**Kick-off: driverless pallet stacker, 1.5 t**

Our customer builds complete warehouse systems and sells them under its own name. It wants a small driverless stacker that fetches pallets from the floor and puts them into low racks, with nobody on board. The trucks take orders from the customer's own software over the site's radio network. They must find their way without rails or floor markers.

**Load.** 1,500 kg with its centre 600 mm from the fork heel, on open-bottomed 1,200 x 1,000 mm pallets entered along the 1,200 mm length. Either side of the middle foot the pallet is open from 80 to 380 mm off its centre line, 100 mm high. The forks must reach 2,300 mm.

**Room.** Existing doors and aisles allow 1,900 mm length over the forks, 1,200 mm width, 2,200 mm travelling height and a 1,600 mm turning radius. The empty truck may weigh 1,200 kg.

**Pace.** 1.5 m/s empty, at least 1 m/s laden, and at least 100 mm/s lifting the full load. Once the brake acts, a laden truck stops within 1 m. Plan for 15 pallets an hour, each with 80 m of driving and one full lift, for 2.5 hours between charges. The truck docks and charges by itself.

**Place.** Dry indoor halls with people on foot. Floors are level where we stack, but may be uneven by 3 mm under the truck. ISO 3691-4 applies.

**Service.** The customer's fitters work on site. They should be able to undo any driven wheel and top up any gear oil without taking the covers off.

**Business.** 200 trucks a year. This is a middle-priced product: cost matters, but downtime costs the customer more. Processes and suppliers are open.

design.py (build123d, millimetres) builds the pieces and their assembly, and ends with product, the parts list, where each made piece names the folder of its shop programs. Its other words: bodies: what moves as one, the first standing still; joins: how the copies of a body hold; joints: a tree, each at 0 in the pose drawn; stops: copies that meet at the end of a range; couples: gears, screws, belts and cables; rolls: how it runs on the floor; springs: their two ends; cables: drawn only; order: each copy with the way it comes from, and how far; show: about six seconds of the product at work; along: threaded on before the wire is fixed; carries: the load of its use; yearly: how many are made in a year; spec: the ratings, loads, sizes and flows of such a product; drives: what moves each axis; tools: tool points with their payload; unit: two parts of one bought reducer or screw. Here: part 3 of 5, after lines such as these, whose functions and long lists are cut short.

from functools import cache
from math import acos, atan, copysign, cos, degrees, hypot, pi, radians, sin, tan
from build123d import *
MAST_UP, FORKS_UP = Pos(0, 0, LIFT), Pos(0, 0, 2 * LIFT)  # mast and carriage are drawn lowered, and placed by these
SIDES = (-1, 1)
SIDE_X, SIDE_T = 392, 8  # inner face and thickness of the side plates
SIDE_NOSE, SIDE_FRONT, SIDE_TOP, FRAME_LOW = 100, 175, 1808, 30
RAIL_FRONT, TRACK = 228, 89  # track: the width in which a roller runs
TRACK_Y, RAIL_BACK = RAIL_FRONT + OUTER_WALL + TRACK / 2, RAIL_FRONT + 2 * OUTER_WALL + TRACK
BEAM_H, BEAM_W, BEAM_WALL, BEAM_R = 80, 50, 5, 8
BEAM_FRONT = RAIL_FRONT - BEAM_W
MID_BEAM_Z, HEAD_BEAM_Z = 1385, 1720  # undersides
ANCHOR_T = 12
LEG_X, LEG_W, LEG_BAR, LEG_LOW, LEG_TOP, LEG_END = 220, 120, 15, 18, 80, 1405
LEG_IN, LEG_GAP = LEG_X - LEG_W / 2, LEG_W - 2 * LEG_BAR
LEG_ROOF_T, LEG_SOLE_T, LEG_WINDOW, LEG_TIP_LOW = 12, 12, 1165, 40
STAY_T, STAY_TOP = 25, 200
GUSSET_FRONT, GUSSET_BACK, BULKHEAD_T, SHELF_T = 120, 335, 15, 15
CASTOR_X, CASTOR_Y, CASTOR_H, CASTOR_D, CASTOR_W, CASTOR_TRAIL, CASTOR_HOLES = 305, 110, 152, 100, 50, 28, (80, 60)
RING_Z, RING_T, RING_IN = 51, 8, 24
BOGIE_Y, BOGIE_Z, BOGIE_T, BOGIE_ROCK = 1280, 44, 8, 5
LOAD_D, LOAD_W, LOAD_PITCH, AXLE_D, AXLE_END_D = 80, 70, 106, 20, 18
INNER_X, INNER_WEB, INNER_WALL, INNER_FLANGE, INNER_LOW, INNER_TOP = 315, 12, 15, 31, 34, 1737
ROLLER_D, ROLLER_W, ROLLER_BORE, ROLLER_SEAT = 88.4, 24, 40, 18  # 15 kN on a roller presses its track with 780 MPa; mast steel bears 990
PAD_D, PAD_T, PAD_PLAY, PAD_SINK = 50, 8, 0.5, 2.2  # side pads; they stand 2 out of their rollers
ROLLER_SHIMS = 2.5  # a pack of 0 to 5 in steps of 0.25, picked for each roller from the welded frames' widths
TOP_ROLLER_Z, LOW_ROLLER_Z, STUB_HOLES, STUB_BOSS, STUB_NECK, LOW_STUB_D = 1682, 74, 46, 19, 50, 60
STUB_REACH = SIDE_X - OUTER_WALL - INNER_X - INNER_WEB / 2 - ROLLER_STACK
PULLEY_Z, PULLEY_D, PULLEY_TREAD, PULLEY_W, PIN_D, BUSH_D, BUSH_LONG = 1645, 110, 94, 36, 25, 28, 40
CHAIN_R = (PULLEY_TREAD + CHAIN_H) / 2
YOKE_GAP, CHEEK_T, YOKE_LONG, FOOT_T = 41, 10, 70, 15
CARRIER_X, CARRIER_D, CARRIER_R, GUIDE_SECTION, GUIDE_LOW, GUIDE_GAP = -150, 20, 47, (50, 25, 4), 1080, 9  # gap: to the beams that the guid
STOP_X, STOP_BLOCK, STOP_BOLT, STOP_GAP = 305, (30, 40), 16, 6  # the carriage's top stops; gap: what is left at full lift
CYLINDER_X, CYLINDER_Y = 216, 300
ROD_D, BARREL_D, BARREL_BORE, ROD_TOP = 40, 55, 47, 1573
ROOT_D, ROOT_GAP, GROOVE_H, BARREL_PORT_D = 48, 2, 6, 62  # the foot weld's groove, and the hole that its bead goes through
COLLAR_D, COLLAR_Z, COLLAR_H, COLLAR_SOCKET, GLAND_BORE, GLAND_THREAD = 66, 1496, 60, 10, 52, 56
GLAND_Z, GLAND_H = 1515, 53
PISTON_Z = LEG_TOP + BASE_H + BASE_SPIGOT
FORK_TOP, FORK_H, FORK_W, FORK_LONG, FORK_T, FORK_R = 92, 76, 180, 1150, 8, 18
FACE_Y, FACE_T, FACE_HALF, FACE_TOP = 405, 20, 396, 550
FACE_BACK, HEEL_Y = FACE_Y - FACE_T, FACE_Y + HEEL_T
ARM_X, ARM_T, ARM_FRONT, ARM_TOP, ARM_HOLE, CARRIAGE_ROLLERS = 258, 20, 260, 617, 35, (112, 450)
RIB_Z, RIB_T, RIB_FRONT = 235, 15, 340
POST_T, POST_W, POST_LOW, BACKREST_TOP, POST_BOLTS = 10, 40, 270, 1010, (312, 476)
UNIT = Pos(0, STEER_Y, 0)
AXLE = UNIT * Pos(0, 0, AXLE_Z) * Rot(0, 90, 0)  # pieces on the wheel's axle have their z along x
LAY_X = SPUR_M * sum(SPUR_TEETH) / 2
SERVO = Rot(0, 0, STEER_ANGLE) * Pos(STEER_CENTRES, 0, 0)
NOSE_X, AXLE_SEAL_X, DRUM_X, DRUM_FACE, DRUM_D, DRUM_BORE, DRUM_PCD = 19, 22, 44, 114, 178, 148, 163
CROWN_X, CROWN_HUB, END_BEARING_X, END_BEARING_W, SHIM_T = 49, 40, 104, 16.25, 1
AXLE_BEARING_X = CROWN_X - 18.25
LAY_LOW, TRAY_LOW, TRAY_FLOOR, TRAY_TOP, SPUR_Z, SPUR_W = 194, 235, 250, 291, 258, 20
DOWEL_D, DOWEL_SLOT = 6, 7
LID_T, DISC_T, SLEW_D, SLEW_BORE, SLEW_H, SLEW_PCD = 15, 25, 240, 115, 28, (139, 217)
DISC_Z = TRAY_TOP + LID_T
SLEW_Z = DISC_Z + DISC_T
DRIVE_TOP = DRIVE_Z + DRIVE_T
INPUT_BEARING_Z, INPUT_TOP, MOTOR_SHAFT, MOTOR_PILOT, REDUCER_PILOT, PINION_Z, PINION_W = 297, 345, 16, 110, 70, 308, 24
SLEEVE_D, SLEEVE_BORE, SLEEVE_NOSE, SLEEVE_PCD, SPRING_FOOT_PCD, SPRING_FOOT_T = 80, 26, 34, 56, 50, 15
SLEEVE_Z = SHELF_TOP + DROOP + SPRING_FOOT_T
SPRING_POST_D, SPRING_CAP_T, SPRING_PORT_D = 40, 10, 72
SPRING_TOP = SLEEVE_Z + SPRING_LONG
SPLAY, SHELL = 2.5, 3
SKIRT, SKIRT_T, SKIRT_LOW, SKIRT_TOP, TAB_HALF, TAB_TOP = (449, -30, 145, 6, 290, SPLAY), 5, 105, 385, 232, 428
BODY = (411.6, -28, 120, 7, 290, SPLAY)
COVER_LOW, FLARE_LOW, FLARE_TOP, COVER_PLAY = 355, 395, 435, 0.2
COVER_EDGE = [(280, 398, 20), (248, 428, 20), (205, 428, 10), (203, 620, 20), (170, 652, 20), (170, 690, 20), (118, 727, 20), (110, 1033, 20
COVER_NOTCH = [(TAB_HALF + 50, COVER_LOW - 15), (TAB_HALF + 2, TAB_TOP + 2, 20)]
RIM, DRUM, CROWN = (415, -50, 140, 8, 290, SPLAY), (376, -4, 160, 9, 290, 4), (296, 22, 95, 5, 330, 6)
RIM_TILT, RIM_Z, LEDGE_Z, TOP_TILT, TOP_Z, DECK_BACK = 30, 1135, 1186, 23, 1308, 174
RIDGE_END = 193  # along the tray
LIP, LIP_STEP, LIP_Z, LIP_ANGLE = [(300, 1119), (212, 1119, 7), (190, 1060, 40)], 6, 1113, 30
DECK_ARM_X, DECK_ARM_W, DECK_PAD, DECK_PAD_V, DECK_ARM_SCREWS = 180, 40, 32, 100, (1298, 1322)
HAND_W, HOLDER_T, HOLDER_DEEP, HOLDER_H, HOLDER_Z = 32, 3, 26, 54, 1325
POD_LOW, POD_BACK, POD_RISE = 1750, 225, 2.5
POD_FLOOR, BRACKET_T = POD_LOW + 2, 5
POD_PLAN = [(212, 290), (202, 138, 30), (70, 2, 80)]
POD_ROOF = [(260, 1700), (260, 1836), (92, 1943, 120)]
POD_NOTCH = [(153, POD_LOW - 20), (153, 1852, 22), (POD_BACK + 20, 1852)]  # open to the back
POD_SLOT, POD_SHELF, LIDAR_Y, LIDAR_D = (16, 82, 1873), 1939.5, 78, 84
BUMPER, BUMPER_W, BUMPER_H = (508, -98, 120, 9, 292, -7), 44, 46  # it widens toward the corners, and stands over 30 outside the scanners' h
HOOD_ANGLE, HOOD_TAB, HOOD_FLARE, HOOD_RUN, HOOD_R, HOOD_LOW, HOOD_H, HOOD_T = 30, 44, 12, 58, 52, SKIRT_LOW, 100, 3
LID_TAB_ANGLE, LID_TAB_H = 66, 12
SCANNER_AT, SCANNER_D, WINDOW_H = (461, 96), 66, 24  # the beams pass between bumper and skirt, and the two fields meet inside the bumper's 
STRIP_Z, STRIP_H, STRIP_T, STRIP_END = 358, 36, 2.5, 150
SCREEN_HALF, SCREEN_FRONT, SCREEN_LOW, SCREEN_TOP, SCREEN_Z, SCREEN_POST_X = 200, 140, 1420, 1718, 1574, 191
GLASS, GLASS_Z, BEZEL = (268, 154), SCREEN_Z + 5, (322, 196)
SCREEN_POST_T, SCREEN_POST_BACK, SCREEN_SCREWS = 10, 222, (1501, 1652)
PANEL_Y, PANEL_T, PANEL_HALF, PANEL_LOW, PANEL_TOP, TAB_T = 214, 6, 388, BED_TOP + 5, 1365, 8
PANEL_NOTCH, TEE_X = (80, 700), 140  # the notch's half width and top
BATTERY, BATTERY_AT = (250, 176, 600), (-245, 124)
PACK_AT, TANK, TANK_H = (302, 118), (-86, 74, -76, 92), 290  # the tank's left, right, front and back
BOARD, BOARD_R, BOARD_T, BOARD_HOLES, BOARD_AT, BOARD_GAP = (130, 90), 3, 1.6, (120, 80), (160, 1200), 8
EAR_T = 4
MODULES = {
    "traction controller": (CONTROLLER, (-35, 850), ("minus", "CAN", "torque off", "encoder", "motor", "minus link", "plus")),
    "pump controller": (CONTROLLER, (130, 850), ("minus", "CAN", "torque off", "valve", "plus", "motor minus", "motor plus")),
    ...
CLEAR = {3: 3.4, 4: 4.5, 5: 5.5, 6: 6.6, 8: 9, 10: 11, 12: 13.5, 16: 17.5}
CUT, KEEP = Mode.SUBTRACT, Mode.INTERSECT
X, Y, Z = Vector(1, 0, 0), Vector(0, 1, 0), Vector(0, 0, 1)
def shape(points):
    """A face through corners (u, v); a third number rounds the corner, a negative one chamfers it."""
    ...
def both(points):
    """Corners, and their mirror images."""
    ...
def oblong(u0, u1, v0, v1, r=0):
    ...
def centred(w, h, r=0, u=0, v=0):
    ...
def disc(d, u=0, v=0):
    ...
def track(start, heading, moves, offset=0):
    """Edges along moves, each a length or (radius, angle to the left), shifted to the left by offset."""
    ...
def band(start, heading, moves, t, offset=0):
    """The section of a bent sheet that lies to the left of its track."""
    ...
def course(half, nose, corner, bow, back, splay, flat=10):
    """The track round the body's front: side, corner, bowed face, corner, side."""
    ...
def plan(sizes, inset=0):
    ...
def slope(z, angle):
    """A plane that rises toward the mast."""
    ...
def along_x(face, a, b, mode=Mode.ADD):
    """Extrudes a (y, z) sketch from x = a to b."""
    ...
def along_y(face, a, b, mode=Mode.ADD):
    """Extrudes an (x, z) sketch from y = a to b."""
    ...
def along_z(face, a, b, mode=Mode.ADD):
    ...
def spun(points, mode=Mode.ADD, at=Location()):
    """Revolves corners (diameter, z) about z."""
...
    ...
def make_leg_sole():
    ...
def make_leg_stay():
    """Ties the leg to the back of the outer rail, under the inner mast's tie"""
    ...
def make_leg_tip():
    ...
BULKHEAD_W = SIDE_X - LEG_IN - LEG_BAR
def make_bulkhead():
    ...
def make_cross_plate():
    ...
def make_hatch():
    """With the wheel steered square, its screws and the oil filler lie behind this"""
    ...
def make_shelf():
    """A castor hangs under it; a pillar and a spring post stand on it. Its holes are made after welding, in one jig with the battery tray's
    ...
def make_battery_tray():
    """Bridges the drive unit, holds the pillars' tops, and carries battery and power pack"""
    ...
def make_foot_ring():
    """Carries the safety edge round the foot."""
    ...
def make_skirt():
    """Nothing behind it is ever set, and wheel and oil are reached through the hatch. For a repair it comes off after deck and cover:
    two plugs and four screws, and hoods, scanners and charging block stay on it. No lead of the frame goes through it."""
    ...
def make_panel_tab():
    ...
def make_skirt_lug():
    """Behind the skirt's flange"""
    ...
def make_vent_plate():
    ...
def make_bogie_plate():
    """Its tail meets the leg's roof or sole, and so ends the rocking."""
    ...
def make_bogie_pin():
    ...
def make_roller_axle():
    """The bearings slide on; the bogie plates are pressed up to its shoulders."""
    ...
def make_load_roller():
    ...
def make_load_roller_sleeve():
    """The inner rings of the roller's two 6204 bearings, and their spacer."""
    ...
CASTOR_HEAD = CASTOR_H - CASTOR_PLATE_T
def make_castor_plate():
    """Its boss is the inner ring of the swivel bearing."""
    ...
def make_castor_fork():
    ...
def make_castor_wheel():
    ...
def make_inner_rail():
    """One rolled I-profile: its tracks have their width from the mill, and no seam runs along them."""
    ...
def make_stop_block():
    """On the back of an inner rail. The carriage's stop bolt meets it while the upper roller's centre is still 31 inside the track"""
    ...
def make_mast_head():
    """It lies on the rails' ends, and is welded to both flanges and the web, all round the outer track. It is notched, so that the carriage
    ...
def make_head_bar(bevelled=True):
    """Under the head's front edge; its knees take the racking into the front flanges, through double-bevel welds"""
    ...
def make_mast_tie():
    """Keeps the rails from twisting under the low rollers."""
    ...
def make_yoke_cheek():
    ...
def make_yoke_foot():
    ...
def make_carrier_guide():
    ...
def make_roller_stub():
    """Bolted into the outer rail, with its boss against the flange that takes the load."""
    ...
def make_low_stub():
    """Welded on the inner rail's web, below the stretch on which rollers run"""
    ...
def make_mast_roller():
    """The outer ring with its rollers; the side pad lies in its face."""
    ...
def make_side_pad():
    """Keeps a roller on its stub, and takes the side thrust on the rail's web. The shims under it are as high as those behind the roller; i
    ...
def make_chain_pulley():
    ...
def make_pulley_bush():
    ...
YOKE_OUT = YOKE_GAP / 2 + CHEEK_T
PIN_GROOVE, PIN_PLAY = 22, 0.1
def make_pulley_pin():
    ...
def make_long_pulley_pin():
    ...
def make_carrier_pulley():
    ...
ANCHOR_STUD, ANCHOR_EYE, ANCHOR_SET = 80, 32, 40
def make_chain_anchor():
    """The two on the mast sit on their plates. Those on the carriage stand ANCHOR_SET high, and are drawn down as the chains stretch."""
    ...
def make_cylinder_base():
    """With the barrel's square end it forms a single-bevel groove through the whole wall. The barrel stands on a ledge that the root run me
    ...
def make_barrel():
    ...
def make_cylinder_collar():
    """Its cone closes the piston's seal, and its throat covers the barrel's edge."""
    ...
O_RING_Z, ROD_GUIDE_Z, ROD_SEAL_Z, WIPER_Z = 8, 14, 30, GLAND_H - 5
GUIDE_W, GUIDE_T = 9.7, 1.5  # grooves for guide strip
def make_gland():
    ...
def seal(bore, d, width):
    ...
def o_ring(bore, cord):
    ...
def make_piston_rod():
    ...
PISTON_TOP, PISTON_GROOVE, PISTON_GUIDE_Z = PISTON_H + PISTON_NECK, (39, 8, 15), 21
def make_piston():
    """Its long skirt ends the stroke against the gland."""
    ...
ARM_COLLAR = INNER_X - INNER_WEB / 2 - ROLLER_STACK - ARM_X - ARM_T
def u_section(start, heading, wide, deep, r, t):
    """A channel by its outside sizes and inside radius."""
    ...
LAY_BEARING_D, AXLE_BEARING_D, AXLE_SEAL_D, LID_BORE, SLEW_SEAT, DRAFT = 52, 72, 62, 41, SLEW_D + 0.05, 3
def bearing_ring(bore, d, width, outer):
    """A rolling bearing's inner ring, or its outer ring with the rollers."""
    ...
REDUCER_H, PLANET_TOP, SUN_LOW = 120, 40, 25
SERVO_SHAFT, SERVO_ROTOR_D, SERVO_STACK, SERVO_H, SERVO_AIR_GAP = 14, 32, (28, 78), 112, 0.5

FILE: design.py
def make_steering_servo():
    seat, bore, (low, high) = SERVO_SHAFT + 0.1, SERVO_ROTOR_D + 2 * SERVO_AIR_GAP, SERVO_STACK
    with BuildPart() as part:
        along_z(shape([(u, v, -7) for u, v in ((-30, -30), (30, -30), (30, 30), (-30, 30))]), 0, SERVO_H)
        sleeve(0, 56, SERVO_H, 140, 3)
        along_z(centred(22, 16, 2, 0, -36), 84, 106)
        spun([(0, 0), (seat, 0), (seat, low - 0.2), (bore, low - 0.2), (bore, high + 0.2), (seat, high + 0.2), (seat, SERVO_H), (0, SERVO_H)], CUT)
    return part.part


def make_steering_rotor():
    """Its shaft runs on into the reducer as the sun's; the two planetary stages are not drawn"""
    tip, end, (low, high) = SUN_LOW - REDUCER_H, SERVO_H - 2, SERVO_STACK
    with BuildPart() as part:
        spun([(0, tip), (SERVO_SHAFT, tip, -0.5), (SERVO_SHAFT, low), (SERVO_ROTOR_D, low), (SERVO_ROTOR_D, high), (SERVO_SHAFT, high), (SERVO_SHAFT, end, -0.5), (0, end)])
    return part.part


def make_home_switch():
    with BuildPart() as part:
        spun([(0, 0), (12, 0, -0.5), (12, 62), (10, 62), (10, 74), (0, 74)])
    return part.part


def make_switch_nut():
    with BuildPart() as part:
        extrude(shape(ring_of(17 / cos(pi / 6), 6)), 4)
        holes(down(4, [(0, 0)]), 12, 4)
    return part.part


@cache
def washer(bore, d, t):
    with BuildPart() as part:
        sleeve(bore, d, 0, t)
    return part.part


@cache
def make_dowel():
    with BuildPart() as part:
        sleeve(0, DOWEL_D, 0, 20, 0.6)
    return part.part


# ================================================================ covers
def cover_body(t):
    """The front cover's outside, less t. Its foot flares out over the skirt."""
    foot = (SKIRT[0] - FOOT_INSET, SKIRT[1] + FOOT_INSET, SKIRT[2] - FOOT_INSET, *SKIRT[3:])
    steps = [(0, 0, 0), (0.2, 0.1, 0.45), (0.4, 0.35, 0.55), (0.6, 0.65, 0.55), (0.8, 0.9, 0.45), (1, 1, 0)]  # height, share of the flare, sink of the inside
    rows = [Pos(0, 0, FLARE_LOW + (FLARE_TOP - FLARE_LOW) * h - sink * t) * plan([a + (b - a) * share for a, b in zip(foot, BODY)], t) for h, share, sink in steps]
    with BuildPart() as part:
        loft(rows)
        along_z(plan(foot, t), COVER_LOW - 20, FLARE_LOW)
        along_z(plan(BODY, t), FLARE_TOP, 1260)
    return part.part


def cover_profile():
    return shape([(-80, COVER_LOW), (COVER_EDGE[0][0], COVER_LOW), *COVER_EDGE, (-80, COVER_EDGE[-1][1])])


STRIP_LEAD = [on_side(SKIRT, s, STRIP_END - 14, STRIP_Z + STRIP_H - 4, FOOT_INSET) for s in SIDES]


def make_front_cover():
    with BuildPart() as part:
        add(cover_body(0))
        add(cover_body(SHELL), mode=CUT)
        along_x(cover_profile(), -470, 470, KEEP)
        along_y(shape(both(COVER_NOTCH)), -60, 40, CUT)
        holes([at for s in SIDES for at in cover_screws(s)[:2]] + deeper(STRIP_SCREWS, STRIP_T), CLEAR[6], SHELL + 1)
        holes(STRIP_LEAD, 6, SHELL + 1)
    return part.part


def make_edge_strip():
    """Grips the cover's brow; the deck's front rests on its bulb"""
    y, z = BODY[1] + SHELL / 2 + 0.2, COVER_EDGE[-1][1]
    with BuildPart() as part:
        along_x(shape([(y - 4.5, z - 10, 1), (y + 4.5, z - 10, 1), (y + 4.5, z + 15.5, 4.4), (y - 4.5, z + 15.5, 4.4)]) - centred(SHELL - 0.2, 12, 0, y, z - 6), -40, 40)
    return part.part


def tier(sizes, t, top, r):
    """One storey of the deck: upright walls under a sloping top with a round edge."""
    with BuildPart() as part:
        along_z(plan(sizes, t), 1000, 1520)
        split(bisect_by=top.offset(-t), keep=Keep.BOTTOM)
        fillet([e for e in edges_in(part.part, top.offset(-t)) if e.center().Y < sizes[4] - 3], r - t)
    return part.part

def deck_body(t):
    """The deck's outside, less t: rim with its lip, drum, and a ridge round the button tray."""
    lean = 2 ** 0.5 * t
    with BuildPart() as part:
        ledge = LIP_Z - t * tan(radians(LIP_ANGLE / 2))
        loft([Pos(0, 0, z) * plan(RIM, t - out) for z, out in ((1000, LIP_STEP), (ledge - LIP_STEP / tan(radians(LIP_ANGLE)), LIP_STEP), (ledge, 0))], ruled=True)
        along_y(shape(both([(LIP[1][0] + 30 - t, 990), (LIP[1][0] + 20 - t, 1130)])), -80, 20, KEEP)  # the lip stands out below a ledge
        add(tier(RIM, t, slope(LEDGE_Z, RIM_TILT), 14))
        add(tier(DRUM, t, TRAY, 26))
        fillet([e for e in edges_in(part.part, slope(LEDGE_Z, RIM_TILT).offset(-t)) if e.center().Y < DRUM[4] - 3 and plan(DRUM, t - 1).is_inside((*tuple(e @ 0.5)[:2], 0))], 5 + t)
        loft([TRAY * Pos(0, 0, h) * plan(CROWN, h + lean) for h in (-6, CROWN_H - t)])
        loft([TRAY * Pos(0, 0, h) * plan(CROWN, 48 - h - lean) for h in (TRAY_FLOOR_H - t, CROWN_H + 1)], mode=CUT)
        fillet([e for e in edges_in(part.part, TRAY.offset(CROWN_H - t)) if e.center().Y < CROWN[4] - 80], 9 - t)
    return part.part


def lip_profile():
    """What stays of the deck's front, seen from ahead."""
    return shape(both([(LIP[0][0], 1130), *LIP]))


def make_deck():
    """Its origin is on the button tray, which lies level."""
    with BuildPart() as part:
        add(deck_body(0))
        add(deck_body(SHELL), mode=CUT)
        split(bisect_by=Plane.XZ.offset(-DECK_BACK), keep=Keep.TOP)
        split(bisect_by=Plane(TRAY.from_local_coords((0, RIDGE_END)), X, TRAY.y_dir), keep=Keep.BOTTOM)
        for side in SIDES:
            extrude(slope(RIM_Z, RIM_TILT) * oblong(side * (LIP[1][0] + 15), side * 450, -300, 400), -300, mode=CUT)
        along_y(oblong(-LIP[0][0], LIP[0][0], 900, LIP[0][1]) - lip_profile(), -80, 60, CUT)
        holes([*BUTTON_AT.values(), STOP_AT], BUTTON_HOLE, SHELL + 2)
        holes([cover_screws(s)[2] for s in SIDES] + TRAY_SCREWS, CLEAR[6], SHELL + 1)
    with BuildPart() as level:
        add(TRAY.to_local_coords(part.part))
    return level.part


def deck_arm_section():
    """A pad under the tray, a level reach, and a foot on the panel."""
    start, r = TRAY.from_local_coords((0, DECK_PAD_V - DECK_PAD / 2)), 2 * EAR_T
    reach = PANEL_Y - r - start.Y - DECK_PAD * cos(radians(TOP_TILT)) - r * sin(radians(TOP_TILT))
    return (start.Y, start.Z), TOP_TILT, [DECK_PAD, (r, -TOP_TILT), reach, (r, -90), 60], -EAR_T


@cache
def make_deck_arm():
    """Two of them hold the deck at its tray, ahead of the side screws"""
    with BuildPart() as part:
        along_x(band(*deck_arm_section()), -DECK_ARM_W / 2, DECK_ARM_W / 2)
        holes(moved(TRAY.location, down(0, [(0, DECK_PAD_V)])), 5, EAR_T)
        holes(frontal(PANEL_Y - EAR_T, [(0, z) for z in DECK_ARM_SCREWS]), CLEAR[4], EAR_T)
    return part.part


def pod_body(t):
    """The sensor pod's outside, less t: a wedge under a roof that falls to both sides."""
    outline, roof = (Face(shape(both(points)).outer_wire().offset_2d(-t)) if t else shape(both(points)) for points in (POD_PLAN, POD_ROOF))
    with BuildPart() as part:
        along_z(outline, POD_LOW - 20, 1990)
        extrude(Plane.XZ * roof, 400, dir=Y.rotate(Axis.X, POD_RISE), both=True, mode=KEEP)
        rim = [e for e in part.edges() if min((e @ k).Z for k in (0, 1)) > POD_LOW + 50 and e.center().Y < POD_PLAN[0][1] - 10 and any(abs(f.normal_at().Z) < 0.01 and e in f.edges() for f in part.faces())]
        fillet(rim, 20 - t)
    return part.part


def pod_notch():
    return shape([*POD_NOTCH, (POD_NOTCH[-1][0], POD_NOTCH[0][1])])


def pod_slot():
    return centred(*POD_SLOT[:2], POD_SLOT[0] / 2, 0, POD_SLOT[2])


def make_pod():
    with BuildPart() as part:
        add(pod_body(0))
        add(pod_body(SHELL), mode=CUT)
        along_z(oblong(-250, 250, -20, POD_BACK), POD_LOW, 2000, KEEP)
        along_x(pod_notch(), -250, 250, CUT)
        along_y(pod_slot(), -10, 20, CUT)
        along_z(disc(LIDAR_D + 4, 0, LIDAR_Y), 1900, 2000, CUT)
        holes(POD_SCREWS, CLEAR[5], SHELL + 1)
    return part.part


POD_FLOOR_Y, POD_TAB_Y, BEND = 24, 32, (2 * BRACKET_T, 90)
BRACKET_SECTION = (POD_FLOOR_Y, POD_FLOOR), 0, [BEAM_FRONT - POD_FLOOR_Y - BEND[0], BEND, POD_SHELF - POD_FLOOR - 2 * BEND[0], BEND, BEAM_FRONT - POD_TAB_Y - 2 * BEND[0], BEND, 96], BRACKET_T
YOKE_SECTION = u_section((UNDER_CAMERA_W / 2 + 3, POD_FLOOR - 56), 90, UNDER_CAMERA_W + 6, 56, 3, 3)
SCREEN_SECTION = u_section((-SCREEN_HALF, BEAM_FRONT - 1), -90, 2 * SCREEN_HALF, BEAM_FRONT - 1 - SCREEN_FRONT, 2, 2)


def make_pod_bracket():
    """Floor, back, lidar shelf and camera tab in one"""
    with BuildPart() as part:
        along_x(band(*BRACKET_SECTION), -190, 190)
        along_y(shape(both([(190, POD_FLOOR - 1), (190, 1798, 8), (44, 1798, 8), (44, 1960)])), 0, 200, KEEP)
        along_z(shape(both([(195, 200), (195, 146), (66, 18)])), POD_FLOOR - 1, 1960, KEEP)
        along_y(centred(50, 60, 10, 0, 1850), BEAM_FRONT - BRACKET_T, BEAM_FRONT, CUT)  # cable way
        holes(POD_BRACKET_SCREWS, CLEAR[5], BRACKET_T)
        holes(deeper(POD_SCREWS, SHELL + 5), 5, BRACKET_T + 3)
        holes(down(POD_SHELF, LIDAR_SPOTS) + frontal(POD_TAB_Y, SLOT_CAMERA_SPOTS), CLEAR[4], BRACKET_T)
        holes([*down(POD_SHELF, [(0, LIDAR_Y + 18)]), POD_PORT], POD_PORT_D, BRACKET_T)
        holes(down(POD_FLOOR + BRACKET_T, LIDAR_SPOTS), 12, BRACKET_T)  # for the driver
        holes(down(POD_FLOOR + BRACKET_T, YOKE_SPOTS), 4, BRACKET_T)
    return part.part


def make_camera_yoke():
    half = UNDER_CAMERA_W / 2 + 3
    y, z = UNDER_CAMERA_AT.position.Y, UNDER_CAMERA_AT.position.Z
    with BuildPart() as part:
        along_y(band(*YOKE_SECTION), y - 12, y + 12)
        for side in SIDES:
            holes(sideways(side * half, [(y, z)]), CLEAR[5], 3)
        holes(down(POD_FLOOR, YOKE_SPOTS), CLEAR[4], 3)
    return part.part


UNDER_CAMERA_HOLES = [at for s in SIDES for at in sideways(s * UNDER_CAMERA_W / 2, [(0, 0)])]


def make_obstacle_camera():
    """It looks along -y."""
    with BuildPart() as part:
        along_y(centred(UNDER_CAMERA_W, 36, 5), -34, 18)
        for x in (-38, 0, 38):
            along_y(disc(20, x), -37, -34)
        tapped(UNDER_CAMERA_HOLES, 5, 9)
    return part.part


def make_slot_camera():
    with BuildPart() as part:
        along_y(centred(24, 92, 11, 0, POD_SLOT[2]), 8, POD_TAB_Y)
        for k in (-1, 0, 1):
            along_y(disc(11, 0, POD_SLOT[2] + 27 * k), 6.5, 8)
        tapped(frontal(POD_TAB_Y, SLOT_CAMERA_SPOTS, 1), 4, 7)
    return part.part


def make_lidar():
    with BuildPart() as part:
        spun([(0, 0), (LIDAR_D - 4, 0), (LIDAR_D - 4, 16, -1), (LIDAR_D - 12, 16), (LIDAR_D - 8, 36), (0, 36)])
        tapped(up(0, [(x, y - LIDAR_Y) for x, y in LIDAR_SPOTS]), 4, 7)
    return part.part


def make_lidar_cap():
    with BuildPart() as part:
        spun([(0, 36), (LIDAR_D, 36, -1), (LIDAR_D, 49, 6), (0, 49)])
    return part.part


def make_screen_housing():
    with BuildPart() as part:
        along_z(band(*SCREEN_SECTION), SCREEN_LOW, SCREEN_TOP)
        along_y(centred(286, 172, 4, 0, SCREEN_Z), SCREEN_FRONT, SCREEN_FRONT + 2, CUT)
        holes(frontal(SCREEN_FRONT, SCREEN_SPOTS), CLEAR[5], 2)
        holes(frontal(SCREEN_FRONT, BEZEL_SPOTS), CLEAR[4], 2)
    return part.part


def make_screen_back():
    with BuildPart() as part:
        along_y(oblong(-SCREEN_HALF, SCREEN_HALF, MID_BEAM_Z + BEAM_H + 2, SCREEN_TOP, 4), SCREEN_POST_BACK, SCREEN_POST_BACK + 2)
        holes(frontal(SCREEN_POST_BACK, SCREEN_SPOTS), CLEAR[5], 2)
    return part.part


def make_touchscreen():
    with BuildPart() as part:
        along_y(centred(*BEZEL, 8, 0, SCREEN_Z), SCREEN_FRONT - 11, SCREEN_FRONT)
        along_y(disc(14, 0, SCREEN_Z - 85), SCREEN_FRONT - 13, SCREEN_FRONT - 11)  # power button
        along_y(centred(284, 170, 4, 0, SCREEN_Z), SCREEN_FRONT, SCREEN_FRONT + 34)
        along_y(centred(GLASS[0] + 3, GLASS[1] + 3, 0, 0, GLASS_Z), SCREEN_FRONT - 11, SCREEN_FRONT - 8, CUT)
        holes(frontal(SCREEN_FRONT, BEZEL_SPOTS, 1), 4, 8)
    return part.part


def make_screen_antenna():
    """It hangs from z = 0."""
    with BuildPart() as part:
        spun([(0, 0), (9, 0), (9, -8), (7, -8), (7, -64, 3), (0, -64)])
    return part.part


def make_display():
    with BuildPart() as part:
        along_y(centred(*GLASS, 0, 0, GLASS_Z), SCREEN_FRONT - 10.5, SCREEN_FRONT - 9)
    return part.part


def make_display_bed():
    with BuildPart() as part:
        along_y(centred(*GLASS, 0, 0, GLASS_Z) - centred(GLASS[0] - 12, GLASS[1] - 12, 0, 0, GLASS_Z), SCREEN_FRONT - 9, SCREEN_FRONT - 8)
    return part.part


def make_fascia_strip():
    with BuildPart() as part:
        along_y(oblong(4 - SIDE_X, SIDE_X - 4, MID_BEAM_Z + 1, SCREEN_LOW - 1, 3), SIDE_FRONT, BEAM_FRONT)
        holes(FASCIA_SCREWS, CLEAR[5], 3)
    return part.part


def hood_section():
    """From a flat tab on the skirt's corner, out round the scanner, and back onto the skirt's side."""
    start = (on_corner(SKIRT, 1, HOOD_ANGLE, 0) * Pos(-14, 0)).position
    moves = [HOOD_TAB + 14, (6, -HOOD_FLARE), HOOD_RUN, (HOOD_R - HOOD_T, 180 - HOOD_ANGLE + HOOD_FLARE - SPLAY)]
    side = Plane(on_side(SKIRT, 1, HOOD_BACK_Y, 0))
    end = side.to_local_coords(track((start.X, start.Y), HOOD_ANGLE, moves)[-1] @ 1)
    return (start.X, start.Y), HOOD_ANGLE, [*moves, end.Z - 6, (6, -90), 12 - end.X - 6], -HOOD_T


@cache
def make_scanner_hood():
    with BuildPart() as part:
        along_z(band(*hood_section()), -HOOD_H / 2, HOOD_H / 2)
        holes(moved(Pos(0, 0, -HOOD_LOW - HOOD_H / 2), hood_screws(1)), CLEAR[5], HOOD_T)
    return part.part


@cache
def make_hood_lid():
    edges = track(*hood_section())[:5]
    with BuildPart() as part:
        along_z(Face(Wire([*edges, Edge.make_line(edges[-1] @ 1, edges[0] @ 0)])), -HOOD_T / 2, HOOD_T / 2)
        along_z(plan(SKIRT, -0.5), -HOOD_T, HOOD_T, CUT)
        along_z(oblong(0, (edges[2] @ 0).X, -100, 300), -HOOD_T, HOOD_T, CUT)
        holes(moved(Pos(*SCANNER_AT), down(HOOD_T / 2, SCANNER_HOLES)), CLEAR[4], HOOD_T)
    return part.part


@cache
def make_lid_tab():
    """Steadies the lid that the scanner hangs from."""
    with BuildPart() as part:
        along_z(shape(both([(10, -LID_TAB_H), (10, 9, 4)])), 0, HOOD_T)
        holes(down(HOOD_T, [(0, 0)]), CLEAR[5], HOOD_T)
    return part.part


@cache
def make_scanner():
    """It hangs from z = 0."""
    with BuildPart() as part:
        spun([(0, 0), (36, 0), (36, -4), (SCANNER_D, -4, -2), (SCANNER_D, -HOOD_H, -3), (0, -HOOD_H)])
        along_z(centred(22, 48, 4, 10), -6, 0)
        tapped(down(0, SCANNER_HOLES), 4, 7)
    return part.part


@cache
def make_scanner_window():
    with BuildPart() as part:
        spun([(0, -HOOD_H), (58, -HOOD_H), (50, -HOOD_H - WINDOW_H, 4), (0, -HOOD_H - WINDOW_H)])
    return part.part


def make_safety_edge():
    """A rubber switch strip, slotted for the foot ring."""
    path = Wire(track(*course(*BUMPER)))
    w, h, slot = BUMPER_W, BUMPER_H / 2, RING_T / 2
    section = shape([(0, -h, 20), (w, -h, 4), (w, -slot), (RING_IN, -slot), (RING_IN, slot), (w, slot), (w, h, 4), (0, h, 20)]) - disc(14, 13)
    section -= [disc(8, RING_IN + 2, s * h) for s in SIDES]  # the waist between bulb and foot
    section -= disc(5, -1)  # the groove along its face
    way = path.tangent_at(0)
    with BuildPart() as part:
        sweep(Plane(path.position_at(0), Z.cross(way) * copysign(1, way.Y * path.position_at(0).X), way * copysign(1, way.Y * path.position_at(0).X)) * section, path)
    return part.part


def light_strip(side):
    with BuildPart() as part:
        along_z(band(*course(*SKIRT), 0.05 - STRIP_T, FOOT_INSET - 0.05), STRIP_Z, STRIP_Z + STRIP_H)
        along_y(shape([(side * (TAB_HALF + 46), STRIP_Z - 2), (side * 470, STRIP_Z - 2), (side * 470, STRIP_Z + STRIP_H + 2), (side * (TAB_HALF + 25), STRIP_Z + STRIP_H + 2)]), -60, STRIP_END, KEEP)
        holes([STRIP_SCREWS[side > 0]], CLEAR[5], STRIP_T + 1)
    return part.part


def make_charging_block():
    with BuildPart() as part:
        along_z(centred(162, 114, 8), 0, 36)
        along_z(centred(130, 100, 4), 36, 44)
        holes(down(36, CHARGER_HOLES), CLEAR[5], 36)
        holes(down(44, CHARGER_HOLES), 10, 34)
        holes([CHARGER_PORT * Rot(180, 0, 0)], CHARGER_PORT_D + 8, 3)  # where its leads leave
    return part.part


@cache
def contact(long):
    with BuildPart() as part:
        along_z(centred(long, 22, 3), 44, 48)
    return part.part


LAMP_AIM = Pos(0, -30, 50) * Rot(52, 0, 0)


@cache
def make_spot_lamp():
    """Its foot is on z = 0, and it shines outward and down."""
    with BuildPart() as part:
        along_z(centred(48, 20, 3), 0, EAR_T)
        along_x(shape([(-8, 2), (8, 2), (6, 34), (-16, 34)]), -8, 8)
        spun([(0, -30), (44, -30, -4), (48, -24), (48, -20), (54, -20), (54, -15), (58, -15), (58, -8), (68, -4), (68, 22, -1), (58, 22), (58, 18), (0, 18)], at=LAMP_AIM)
        holes(LAMP_HOLES, CLEAR[5], EAR_T)
    return part.part


@cache
def make_spot_lens():
    with BuildPart() as part:
        spun([(0, 18), (58, 18), (58, 24), (30, 29, 30), (0, 29)], at=LAMP_AIM)
    return part.part


BUTTON_THREAD = (22, 1.5, 16)


@cache
def button(head, high, neck=0):
    """For a 22 mm hole to IEC 60947-5-1, with its contact block behind."""
    cap = [(26, 5), (26, 5 + neck), (head, 5 + neck, 2)] if neck else [(head, 5)]
    with BuildPart() as part:
        spun([(0, -38), (19, -38), (19, -BUTTON_THREAD[2]), (22, -BUTTON_THREAD[2]), (22, GASKET_T), (29, GASKET_T), (29, 5, -1), *cap, (head, high, min(3, (high - 5) / 2)), (0, high)])
    return part.part


@cache
def grommet(hole, wall, bore=None):
    """It sits in a wall that lies under z = 0."""
    bore = bore or hole - 4
    with BuildPart() as part:
        spun([(bore, 2), (hole + 5, 2, 1), (hole + 5, 0), (hole, 0), (hole, -wall), (hole + 1.2, -wall), (hole - 1, -wall - 2), (bore, -wall - 2)])
    return part.part


@cache
def make_panel_nut():
    with BuildPart() as part:
        extrude(shape(ring_of(30, 6)), -5)
        holes(down(0, [(0, 0)]), 22, 5)
    return part.part


HOLDER_W = HAND_W + 2 * HOLDER_T + 1
HOLDER_SECTION = u_section((HAND_X + HOLDER_W / 2, SIDE_FRONT - HOLDER_DEEP), 90, HOLDER_W, HOLDER_DEEP, HOLDER_T, HOLDER_T)


def make_hand_holder():
    """A steel seat for the whole of the hand control's magnet, with a lip on each side."""
    with BuildPart() as part:
        along_z(band(*HOLDER_SECTION), HOLDER_Z - HOLDER_H / 2, HOLDER_Z + HOLDER_H / 2)
        sunk(HOLDER_SCREWS, 4, HOLDER_T)
    return part.part


def make_hand_control():
    back = SIDE_FRONT - HOLDER_T
    with BuildPart() as part:
        along_x(shape([(back, 1296, 4), (back, 1354, 4), (96, 1340, 10), (104, 1256, 6)]), HAND_X - HAND_W / 2, HAND_X + HAND_W / 2)
        fillet(part.edges().group_by(Axis.X)[0] + part.edges().group_by(Axis.X)[-1], 3)
    return part.part


@cache
def make_mast_stop_button():
    """It stands on its housing, whose foot is on the side plate"""
    with BuildPart() as part:
        spun([(0, 0), (26, 0), (26, 12), (40, 12, 1), (40, 26, 4), (0, 26)])
    return part.part


def make_hand_stop():
    """The hand control's stop button, on its outer face"""
    with BuildPart() as part:
        spun([(0, 0), (16, 0), (16, 5), (26, 5, 1), (26, 12, 4), (0, 12)])
    return part.part


# ================================================================ electrics and hydraulics
def make_electrical_panel():
    with BuildPart() as part:
        along_y(oblong(-PANEL_HALF, PANEL_HALF, PANEL_LOW, PANEL_TOP, 8), PANEL_Y, PANEL_Y + PANEL_T)
        along_y(oblong(-PANEL_NOTCH[0], PANEL_NOTCH[0], PANEL_LOW - 30, PANEL_NOTCH[1], 20), PANEL_Y, PANEL_Y + PANEL_T, CUT)  # it goes in over the traction motor
        holes(PANEL_SCREWS, CLEAR[6], PANEL_T)
        holes(CABLE_PORTS, PORT_D, PANEL_T)
        holes(deeper(MODULE_SCREWS + LUG_SCREWS + ARM_SCREWS + PANEL_BACK_SCREWS, EAR_T), 4, PANEL_T)
        holes(deeper(BOARD_SCREWS, BOARD_T + BOARD_GAP), 3, PANEL_T)
    return part.part


@cache
def module(w, h, deep, plugs=0, ribs=0):
    """A bought box on a base with two ears; its sockets face +z."""
    with BuildPart() as part:
        along_z(centred(w + 26, h if h > 75 else min(h, 16), 3), 0, EAR_T)
        along_z(centred(w, h, 3), 0, deep)
        chamfer(part.edges().group_by(Axis.Z)[-1], 1.5)
        for k in range(ribs):
            along_z(centred(3, h / 2, 0, (k - (ribs - 1) / 2) * 10, h / 5), deep - 5, deep, CUT)
        for spot in sockets(w, h, plugs):
            along_z(centred(13, 11, 2, *spot), deep, deep + SOCKET_H)
        holes(ears(w, h), CLEAR[4], EAR_T)
    return part.part


SOCKET_H, SOCKET_ROW = 8, 11


def sockets(w, h, count):
    """A row along the lower edge; those that it can't hold lie along the upper."""
    row = min(count, SOCKET_ROW)
    return [((k % row - (row - 1) / 2) * (w - 6) / row, copysign(h / 2 - 10, k - row)) for k in range(count)]


def panel_module(name):
    size, _, names = MODULES[name]
    return module(*size, len(names), {"computer": 17, "converter": 7, "steering drive": 9}.get(name, 0))


def skirt_plug(name):
    """Plug and socket are drawn mated, with a seam between them"""
    w, h, deep = SMALL[name]
    with BuildPart() as part:
        add(module(w, h, deep))
        along_z(centred(2, h + 2), deep - 2, deep, CUT)
    return part.part


def make_io_board():
    with BuildPart() as part:
        along_z(centred(*BOARD, BOARD_R), 0, BOARD_T)
        holes(down(BOARD_T, grid(*BOARD_HOLES)), 3.2, BOARD_T)
    return part.part


BATTERY_POLES = {"charge minus": (-64, -50), "charge plus": (-24, -50), "logic": (16, -50), "drive plus": (56, -50), "drive minus": (96, -50),
                 "dock": (-64, -24), "isolator": (-104, -24), "CAN": (16, -24), "pump plus": (56, -24), "pump minus": (96, -24)}


def make_battery():
    w, deep, high = BATTERY
    with BuildPart() as part:
        along_z(centred(w, deep, 8), 0, high)
        along_z(oblong(-40, 110, -deep / 2 - 25, 0, 5), 0, 5)
        along_y(centred(220, 70, 5, 0, high), PANEL_Y - EAR_T - BATTERY_AT[1], PANEL_Y - BATTERY_AT[1])
        for x, y in BATTERY_POLES.values():
            along_z(disc(20, x, y), high, high + 14)
        for x in (-w / 2 + 22, 0):
            along_x(oblong(-10, 60, high, high + 26, 8) - oblong(0, 50, high - 1, high + 17, 4), x - 6, x + 6)  # handles
        holes(down(5, BATTERY_FEET), CLEAR[8], 5)
        holes(moved(BATTERY_ON.inverse(), LUG_SCREWS[:2]), CLEAR[4], EAR_T)
    return part.part


BLOCK_H, PUMP_MOTOR_H = 70, 240


def make_oil_tank():
    """It holds 6 L round the gear pump; the cylinders take 4.3 L."""
    left, right, front, back = TANK
    with BuildPart() as part:
        along_z(oblong(*TANK, 18), 0, TANK_H)
        along_z(oblong(left + 14, 4, front - 23, 0, 5), 0, 5)
        along_y(oblong(left - 21, left + 50, 165, 275, 5), back, back + EAR_T)
        along_z(oblong(left + 2.5, right - 2.5, front + 2.5, back - 2.5, 15.5), 5, TANK_H - 3, CUT)
        along_z(centred(70, 80, 14), TANK_H - 95, TANK_H - 3)
        along_z(disc(16), 25, TANK_H - 95)
        along_z(disc(20, left + 12, front + 16), TANK_H, TANK_H + 22)  # filler with breather
        holes(down(5, PACK_FEET), CLEAR[8], 5)
        holes(frontal(back, PACK_LUG), CLEAR[4], EAR_T)
    return part.part


def make_valve_block():
    z = TANK_H + BLOCK_H / 2
    with BuildPart() as part:
        along_z(centred(126, 126, 4), TANK_H, TANK_H + BLOCK_H)
        along_x(disc(36, -30, z), -118, -63)  # proportional lowering valve
        along_x(disc(20, 34, z), -82, -63)  # pressure port, behind the check valve
        along_y(disc(22, -28, z), -92, -63)  # relief valve
        along_y(disc(20, 30, z), -86, -63)  # pressure sensor
    return part.part


def make_pump_motor():
    z = TANK_H + BLOCK_H
    with BuildPart() as part:
        spun([(0, z), (124, z), (124, z + 24), (116, z + 26), (116, z + PUMP_MOTOR_H - 36), (124, z + PUMP_MOTOR_H - 34), (124, z + PUMP_MOTOR_H, -6), (0, z + PUMP_MOTOR_H)])
        along_z(centred(50, 30, 4, -20, -10), z + PUMP_MOTOR_H, z + PUMP_MOTOR_H + 14)
    return part.part


# ================================================================ screws and nuts
HEADS = {"Cap screw": "ISO4762", "Button screw": "ISO7380", "Countersunk screw": "ISO10642", "Hex bolt": "ISO4017", "Set screw": "ISO4026", "Pan screw": "ISO7045"}


@cache
def screw(name):
    kind, size = name.rsplit(" M", 1)
    d, long = map(int, size.split("x"))
    shank = [(0, -long), (d, -long, -min(0.6, 0.12 * d))]
    socket = None
    with BuildPart() as part:
        if kind == "Cap screw":
            head = {4: 7, 5: 8.5, 6: 10, 8: 13, 10: 16}[d]
            spun([*shank, (d, 0), (head, 0), (head, d, -0.08 * d), (0, d)])
            socket = (d, 0.8 * d, 0.55 * d)
        elif kind in ("Button screw", "Pan screw"):
            head, high = {3: (5.6, 2.4), 4: (7.6, 2.2), 5: (9.5, 2.75), 6: (10.5, 3.3), 8: (14, 4.4)}[d]
            spun([*shank, (d, 0), (head, 0), (head, 0.15 * high), (0.9 * head, 0.5 * high), (0.55 * head, high), (0, high)])
            socket = (high, 0.62 * d, 0.6 * high)
        elif kind == "Countersunk screw":
            spun([*shank, (d, -0.62 * d), (2.24 * d, 0), (0, 0)])
            socket = (0, 0.62 * d, 0.44 * d)
        elif kind == "Set screw":
            spun([*shank, (d, 0), (0, 0)])
            socket = (0, 0.5 * d, 0.52 * d)
        else:
            spun([*shank, (d, 0), (0, 0)])
            flats, high = {10: (16, 6.4), 12: (18, 7.5), 16: (24, 10)}[d]
            extrude(shape(ring_of(flats / cos(pi / 6), 6)), high)
        if socket:
            top, across, deep = socket
            along_z(shape(ring_of(across / cos(pi / 6), 6)), top - deep, top, CUT)
    return part.part


@cache
def nut_m16(high):
    with BuildPart() as part:
        extrude(shape(ring_of(24 / cos(pi / 6), 6)), high)
        spun([(16, 0), (24, 0), (27.8, 1.5), (27.8, high - 1.5), (24, high), (16, high)], KEEP)
    return part.part


# ================================================================ places
def each(places_of):
    return [at for side in SIDES for at in places_of(side)]


def across(x, y, z, way=1):
    """A place whose z lies along x."""
    return Plane((x, y, z), Y, X * way).location


def flipped(side, z):
    """The left copy is the right one, turned over."""
    return Pos(0, 0, z) * Rot(0, 90 - 90 * side, 0)


CYLINDERS = [Pos(s * CYLINDER_X, CYLINDER_Y, 0) for s in SIDES]
CASTORS = [Pos(s * CASTOR_X, CASTOR_Y, 0) for s in SIDES]
LEGS = [Pos(s * LEG_X, 0, 0) for s in SIDES]
LOAD_ROLLERS = [across(s * LEG_X, BOGIE_Y + k * LOAD_PITCH / 2, LOAD_D / 2) for s in SIDES for k in SIDES]
PULLEYS = [MAST_UP * across(s * CYLINDER_X, CYLINDER_Y, PULLEY_Z, s) for s in SIDES]
STUBS = [stub_seat(s, True) for s in SIDES] + [MAST_UP * stub_seat(s, False) for s in SIDES]
ARM_STUBS = [FORKS_UP * across(s * (ARM_X + ARM_T), TRACK_Y, z, s) for s in SIDES for z in CARRIAGE_ROLLERS]
SHOULDERS = raised(STUBS, STUB_REACH) + raised(ARM_STUBS, ARM_COLLAR)
ROLLERS = raised(SHOULDERS, ROLLER_SHIMS)
FORKS = [FORKS_UP * Pos(s * LEG_X, HEEL_Y, FORK_TOP) for s in SIDES]
MAST_ANCHORS = [Pos(s * CYLINDER_X, CYLINDER_Y - CHAIN_R, MID_BEAM_Z) for s in SIDES]
CARRIAGE_ANCHORS = [FORKS_UP * Pos(s * CYLINDER_X, CYLINDER_Y + CHAIN_R, RIB_Z + RIB_T + ANCHOR_SET) for s in SIDES]
NUT_H, LOCKNUT_H = 14.8, 8
SCANNERS = [Pos(s * SCANNER_AT[0], SCANNER_AT[1], HOOD_LOW + HOOD_H) * Rot(0, 0, 90 - 90 * s) for s in SIDES]
LAY, MOTOR_ON, REDUCER_ON = UNIT * Pos(LAY_X, 0, 0), UNIT * Pos(0, 0, DRIVE_TOP), UNIT * SERVO * Pos(0, 0, DRIVE_TOP)
SERVO_ON = REDUCER_ON * Pos(0, 0, REDUCER_H)
BEARINGS = {"Axle bearing": (35, AXLE_BEARING_D, CROWN_X - AXLE_BEARING_X), "End bearing": (25, 52, END_BEARING_W), "Pinion bearing": (25, LAY_BEARING_D, TRAY_FLOOR - LAY_LOW), "Input bearing": (25, 47, 12)}
CAMERA_TILT = UNDER_CAMERA_AT * Rot(30, 0, 0)
COVER_SEATS = [cover_screws(s)[k] for k in range(3) for s in SIDES]
STOP_NUT_DEPTH, HEAVY_WASHER = SHELL + 0.8, (8.4, 24, 4)

# what each set of screws holds: its size and places. All of M5 and up, the gear nut, pistons and glands take medium threadlocker.
FIXINGS = {
    "castors": ("Cap screw M10x20", [at for castor in CASTORS for at in moved(castor, up(CASTOR_HEAD, grid(*CASTOR_HOLES)))]),
    "carriage stops": ("Hex bolt M16x45", moved(FORKS_UP, STOP_BOLTS)),
    "skirt": ("Button screw M6x12", SKIRT_SCREWS),
    "bogie pins": ("Set screw M6x16", up(BOGIE_Z - (AXLE_D - 3.06) / 2 - 16, [(s * (LEG_X + (LEG_W - LEG_BAR) / 2), BOGIE_Y) for s in SIDES])),
    "hatch": ("Button screw M5x10", HATCH_SCREWS),
    "skirt plugs": ("Button screw M4x8", SKIRT_PLUG_SCREWS),
    "sleeves": ("Cap screw M10x35", SLEEVE_SCREWS),
    "spring feet": ("Countersunk screw M8x30", [screw for at in PILLARS for screw in moved(at, up(SLEEVE_Z - SPRING_FOOT_T, SPRING_FOOT_HOLES))]),
    "pillars": ("Cap screw M8x25", [at * up(CASTOR_H - HEAVY_WASHER[2], [(0, 0)])[0] for at in PILLARS]),
    "spring posts": ("Hex bolt M12x35", [at * up(CASTOR_H, [(0, 0)])[0] for at in SPRINGS]),
    "spring caps": ("Hex bolt M12x60", raised(SPRINGS, SPRING_TOP + SPRING_CAP_T)),
    "top stubs": ("Countersunk screw M10x40", each(stub_screws)),

    "side pads": ("Countersunk screw M6x20", deeper(ROLLERS, PAD_SINK - ROLLER_SEAT - PAD_T)),
    "cylinder feet": ("Cap screw M10x25", [at * up(LEG_TOP - LEG_ROOF_T, [(0, 0)])[0] for at in CYLINDERS]),
    "piston rods": ("Countersunk screw M12x35", [MAST_UP * at * Pos(0, 0, ROD_TOP + FOOT_T) for at in CYLINDERS]),
    "pulley pins": ("Set screw M5x25", moved(MAST_UP, frontal(CYLINDER_Y - PIN_GROOVE / 2 - 25, [(s * (CYLINDER_X + YOKE_OUT - CHEEK_T / 2), PULLEY_Z) for s in SIDES]))),
    "wheel": ("Cap screw M10x25", moved(AXLE, up(-7, WHEEL_HOLES))),
    "side cover": ("Countersunk screw M6x20", moved(AXLE, down(DRUM_FACE + 10, DRUM_HOLES))),
    "gearbox lid": ("Countersunk screw M6x25", moved(UNIT, down(DISC_Z, LID_HOLES))),
    "retainer": ("Button screw M6x12", moved(LAY, down(TRAY_FLOOR + 3, RETAINER_HOLES))),
    "inner ring": ("Cap screw M8x55", moved(UNIT, down(SLEW_Z + SLEW_H - 9, SLEW_INNER))),
    "outer ring": ("Cap screw M8x30", moved(UNIT, down(DRIVE_TOP, SLEW_OUTER))),
    "traction motor": ("Cap screw M8x25", moved(MOTOR_ON, down(12, MOTOR_HOLES))),
    "reducer": ("Cap screw M6x20", moved(REDUCER_ON, down(10, REDUCER_HOLES))),
    "steering pinion": ("Button screw M8x16", moved(UNIT * SERVO, up(PINION_Z - 4, [(0, 0)]))),
    "battery": ("Cap screw M8x16", FEET_SCREWS[:2]),
    "power pack": ("Cap screw M8x16", FEET_SCREWS[2:]),
    "lugs": ("Cap screw M4x10", LUG_SCREWS),
    "panel": ("Button screw M6x12", PANEL_SCREWS),
    "modules": ("Cap screw M4x10", MODULE_SCREWS),
    "panel back": ("Cap screw M4x10", PANEL_BACK_SCREWS),
    "deck arms": ("Cap screw M4x10", ARM_SCREWS),
    "board": ("Pan screw M3x16", BOARD_SCREWS),
    "encoder": ("Cap screw M4x10", small_screws("encoder", [ENCODER_AT])),
    "sonars": ("Cap screw M4x10", small_screws("sonar", SONAR_AT)),
    "mast stops": ("Cap screw M4x10", small_screws("mast stop", MAST_STOP_AT)),
    "carriage boxes": ("Cap screw M4x10", moved(FORKS_UP, CARRIAGE_SCREWS)),
    "tip sensors": ("Cap screw M4x10", moved(FORKS_UP, small_screws("tip sensor", TIP_AT))),
    "backrest": ("Hex bolt M10x25", moved(FORKS_UP, each(lambda s: sideways(s * (FACE_HALF + POST_T), [(FACE_Y - FACE_T / 2, z) for z in POST_BOLTS])))),
    "backrest screen": ("Button screw M4x8", moved(FORKS_UP, frontal(FACE_BACK - 2, SLAT_SPOTS))),
    "cover foot": ("Button screw M5x10", deeper(COVER_SEATS[:2], -GASKET_T)),
    "cover top": ("Button screw M6x16", deeper(COVER_SEATS[2:4], -GASKET_T)),
    "deck": ("Button screw M6x20", deeper(COVER_SEATS[4:], -GASKET_T)),
    "tray": ("Button screw M5x10", deeper(TRAY_SCREWS, -GASKET_T)),
    "strips": ("Button screw M5x10", STRIP_SCREWS),
    "hand holder": ("Countersunk screw M4x12", HOLDER_SCREWS),
    "hoods": ("Button screw M5x8", each(hood_screws) + deeper(LID_TABS, -HOOD_T)),
    "scanners": ("Button screw M4x8", [at for scanner in SCANNERS for at in moved(scanner, down(HOOD_T, SCANNER_HOLES))]),
    "charging block": ("Cap screw M5x16", moved(CHARGER_AT, down(10, CHARGER_HOLES))),
    "fascia": ("Button screw M5x10", FASCIA_SCREWS),
    "lamps": ("Button screw M5x10", [at for lamp in LAMP_AT for at in moved(lamp, LAMP_HOLES)]),
    "screen housing": ("Button screw M5x10", frontal(SCREEN_FRONT, SCREEN_SPOTS)),
    "screen back": ("Button screw M5x10", frontal(SCREEN_POST_BACK + 2, SCREEN_SPOTS, 1)),
    "touchscreen": ("Button screw M4x8", frontal(SCREEN_FRONT + 2, BEZEL_SPOTS, 1)),
    "pod bracket": ("Button screw M5x10", POD_BRACKET_SCREWS),
    "pod": ("Button screw M5x16", deeper(POD_SCREWS, -GASKET_T)),
    "lidar": ("Button screw M4x10", up(POD_SHELF - BRACKET_T, LIDAR_SPOTS)),
    "slot camera": ("Button screw M4x10", frontal(POD_TAB_Y + BRACKET_T, SLOT_CAMERA_SPOTS, 1)),
    "camera yoke": ("Button screw M4x8", up(POD_FLOOR - 3, YOKE_SPOTS)),
    "obstacle camera": ("Button screw M5x10", moved(UNDER_CAMERA_AT, deeper(UNDER_CAMERA_HOLES, -3))),
}


def screws(name):
    return [at * screw(name) for size, places in FIXINGS.values() if size == name for at in places]


def fixings(what):
    """The names of one set's screws."""
    before = list(FIXINGS)[:list(FIXINGS).index(what)]
    size, places = FIXINGS[what]
    first = sum(len(FIXINGS[other][1]) for other in before if FIXINGS[other][0] == size)
    return [f"{size}-{first + k + 1}" for k in range(len(places))]


if __name__ == "__main__":
    assembly = Compound(children=[
        Location() * make_left_side_plate(),  # Left side plate-1
        Location() * make_right_side_plate(),  # Right side plate-1
        *[Pos(s * SIDE_X, TRACK_Y, 0) * Rot(0, 0, 90 * s) * make_outer_rail() for s in SIDES],  # Outer rail
        Location() * make_mid_beam(),  # Mid beam-1
        Location() * make_head_beam(),  # Head beam-1
        *[Pos(s * CYLINDER_X, 0, MID_BEAM_Z) * make_anchor_plate() for s in SIDES],  # Anchor plate
        Pos(CARRIER_X, 0, MID_BEAM_Z) * make_carrier_bracket(),  # Carrier bracket-1
        *[Pos(s * SCREEN_POST_X, 0, 0) * make_screen_post() for s in SIDES],  # Screen post
        *[Pos(s * (LEG_IN + LEG_BAR / 2) - LEG_BAR / 2, 0, 0) * make_inner_leg_bar() for s in SIDES],  # Inner leg bar
        *[Pos(s * (LEG_IN + LEG_W - LEG_BAR / 2) - LEG_BAR / 2, 0, 0) * make_outer_leg_bar() for s in SIDES],  # Outer leg bar
        *[at * flipped(s, LEG_TOP - LEG_ROOF_T / 2) * make_leg_roof() for s, at in zip(SIDES, LEGS)],  # Leg roof
        *[at * flipped(s, LEG_LOW + LEG_SOLE_T / 2) * make_leg_sole() for s, at in zip(SIDES, LEGS)],  # Leg sole
        *[at * make_leg_tip() for at in LEGS],  # Leg tip
        *[Pos(0, RAIL_BACK + STAY_T / 2, 0) * Rot(0, 0, 90 - 90 * s) * make_leg_stay() for s in SIDES],  # Leg stay
        *[Pos(s * (SIDE_X - BULKHEAD_W / 2), 0, 0) * make_bulkhead() for s in SIDES],  # Bulkhead
        Location() * make_cross_plate(),  # Cross plate-1
        Location() * make_hatch(),  # Hatch-1
        *[flipped(s, CASTOR_H + SHELF_T / 2) * make_shelf() for s in SIDES],  # Shelf
        Location() * make_battery_tray(),  # Battery tray-1
        Location() * make_foot_ring(),  # Foot ring-1
        Location() * make_skirt(),  # Skirt-1
        *[Pos(at.position + Y * PANEL_T) * make_panel_tab() for at in PANEL_SCREWS],  # Panel tab
        *[Pos(at.position - Y * TAB_T) * make_skirt_lug() for at in SKIRT_SCREWS],  # Skirt lug
        *[Pos(s * (SIDE_X - 1.5), 0, 0) * make_vent_plate() for s in SIDES],  # Vent plate
        *[Pos(s * LEG_X + k * (LEG_GAP - BOGIE_T - 1) / 2, BOGIE_Y, BOGIE_Z) * make_bogie_plate() for s in SIDES for k in SIDES],  # Bogie plate
        *[across(s * LEG_X, BOGIE_Y, BOGIE_Z, s) * make_bogie_pin() for s in SIDES],  # Bogie pin
        *[at * make_roller_axle() for at in LOAD_ROLLERS],  # Roller axle
        *[at * make_load_roller() for at in LOAD_ROLLERS],  # Load roller
        *[at * make_load_roller_sleeve() for at in LOAD_ROLLERS],  # Load roller sleeve
        *[at * make_castor_plate() for at in CASTORS],  # Castor plate
        *[at * make_castor_fork() for at in CASTORS],  # Castor fork
        *[at * across(0, CASTOR_TRAIL, CASTOR_D / 2) * make_castor_wheel() for at in CASTORS],  # Castor wheel
        *[MAST_UP * Pos(s * INNER_X, TRACK_Y, 0) * make_inner_rail() for s in SIDES],  # Inner rail
        *[MAST_UP * Pos(s * STOP_X, 0, 0) * make_stop_block() for s in SIDES],  # Stop block
        MAST_UP * make_mast_head(),  # Mast head-1
        MAST_UP * make_head_bar(),  # Head bar-1
        MAST_UP * make_mast_tie(),  # Mast tie-1
        *[MAST_UP * at * Pos(k * (YOKE_GAP + CHEEK_T) / 2, 0, 0) * make_yoke_cheek() for at in CYLINDERS for k in SIDES],  # Yoke cheek
        *[MAST_UP * at * make_yoke_foot() for at in CYLINDERS],  # Yoke foot
        MAST_UP * Pos(CARRIER_X, RAIL_FRONT + GUIDE_GAP, 0) * make_carrier_guide(),  # Carrier guide-1
        *[at * make_roller_stub() for at in STUBS[:2]],  # Roller stub
        *[at * make_low_stub() for at in STUBS[2:]],  # Low stub
        *[at * washer(ROLLER_BORE + 0.2, STUB_NECK, ROLLER_SHIMS) for at in SHOULDERS],  # Roller shims
        *[at * washer(6.1, 12, ROLLER_SHIMS) for at in raised(SHOULDERS, ROLLER_SEAT)],  # Pad shims
        *[at * make_mast_roller() for at in ROLLERS],  # Mast roller
        *[at * bearing_ring(ROLLER_BORE, ROLLER_D, ROLLER_SEAT, False) for at in ROLLERS],  # Mast roller ring
        *[at * make_side_pad() for at in deeper(ROLLERS, -ROLLER_SEAT)],  # Side pad
        *[at * make_chain_pulley() for at in PULLEYS],  # Chain pulley
        *[at * make_pulley_bush() for at in PULLEYS],  # Pulley bush
        PULLEYS[0] * make_long_pulley_pin(),  # Long pulley pin-1
        PULLEYS[1] * make_pulley_pin(),  # Pulley pin-1
        PULLEYS[0] * Pos(0, 0, -CYLINDER_X - CARRIER_X) * make_carrier_pulley(),  # Carrier pulley-1
        *[at * make_chain_anchor() for at in MAST_ANCHORS + CARRIAGE_ANCHORS],  # Chain anchor
        *[at * nut_m16(LOCKNUT_H) for at in deeper(MAST_ANCHORS, ANCHOR_T + NUT_H + LOCKNUT_H) + deeper(CARRIAGE_ANCHORS, ANCHOR_SET)],  # Anchor locknut
        *[at * nut_m16(NUT_H) for at in deeper(MAST_ANCHORS, ANCHOR_T + NUT_H) + deeper(CARRIAGE_ANCHORS, ANCHOR_SET + RIB_T + NUT_H)],  # Anchor nut
        *[at * Pos(0, 0, LEG_TOP) * make_cylinder_base() for at in CYLINDERS],  # Cylinder base
        *[at * make_barrel() for at in CYLINDERS],  # Barrel
        *[at * grommet(BARREL_PORT_D, ANCHOR_T, BARREL_D - 1.5) for at in raised(CYLINDERS, MID_BEAM_Z)],  # Barrel grommet
        *[at * Pos(0, 0, COLLAR_Z) * make_cylinder_collar() for at in CYLINDERS],  # Cylinder collar
        *[at * Pos(0, 0, GLAND_Z) * make_gland() for at in CYLINDERS],  # Gland
        *[at * Pos(0, 0, GLAND_Z + O_RING_Z) * o_ring(48, 2.5) for at in CYLINDERS],  # Gland O-ring
        *[at * Pos(0, 0, GLAND_Z + ROD_SEAL_Z + 0.2) * seal(ROD_D, 47.4, 5.6) for at in CYLINDERS],  # Rod seal
        *[at * Pos(0, 0, GLAND_Z + ROD_GUIDE_Z + 0.1) * washer(ROD_D + 0.1, ROD_D + 2 * GUIDE_T, GUIDE_W - 0.2) for at in CYLINDERS],  # Rod guide strip
        *[at * Pos(0, 0, GLAND_Z + WIPER_Z) * seal(ROD_D, 48.2, 5) for at in CYLINDERS],  # Wiper
        *[MAST_UP * at * make_piston_rod() for at in CYLINDERS],  # Piston rod
        *[MAST_UP * at * Pos(0, 0, PISTON_Z) * make_piston() for at in CYLINDERS],  # Piston
        *[MAST_UP * at * Pos(0, 0, PISTON_Z + PISTON_GROOVE[1] + 0.5) * seal(PISTON_GROOVE[0], BARREL_BORE + 0.9, 6) for at in CYLINDERS],  # Piston seal
        *[MAST_UP * at * Pos(0, 0, PISTON_Z + PISTON_GUIDE_Z + 0.1) * washer(BARREL_BORE - 2 * GUIDE_T, BARREL_BORE - 0.1, GUIDE_W - 0.2) for at in CYLINDERS],  # Piston guide strip
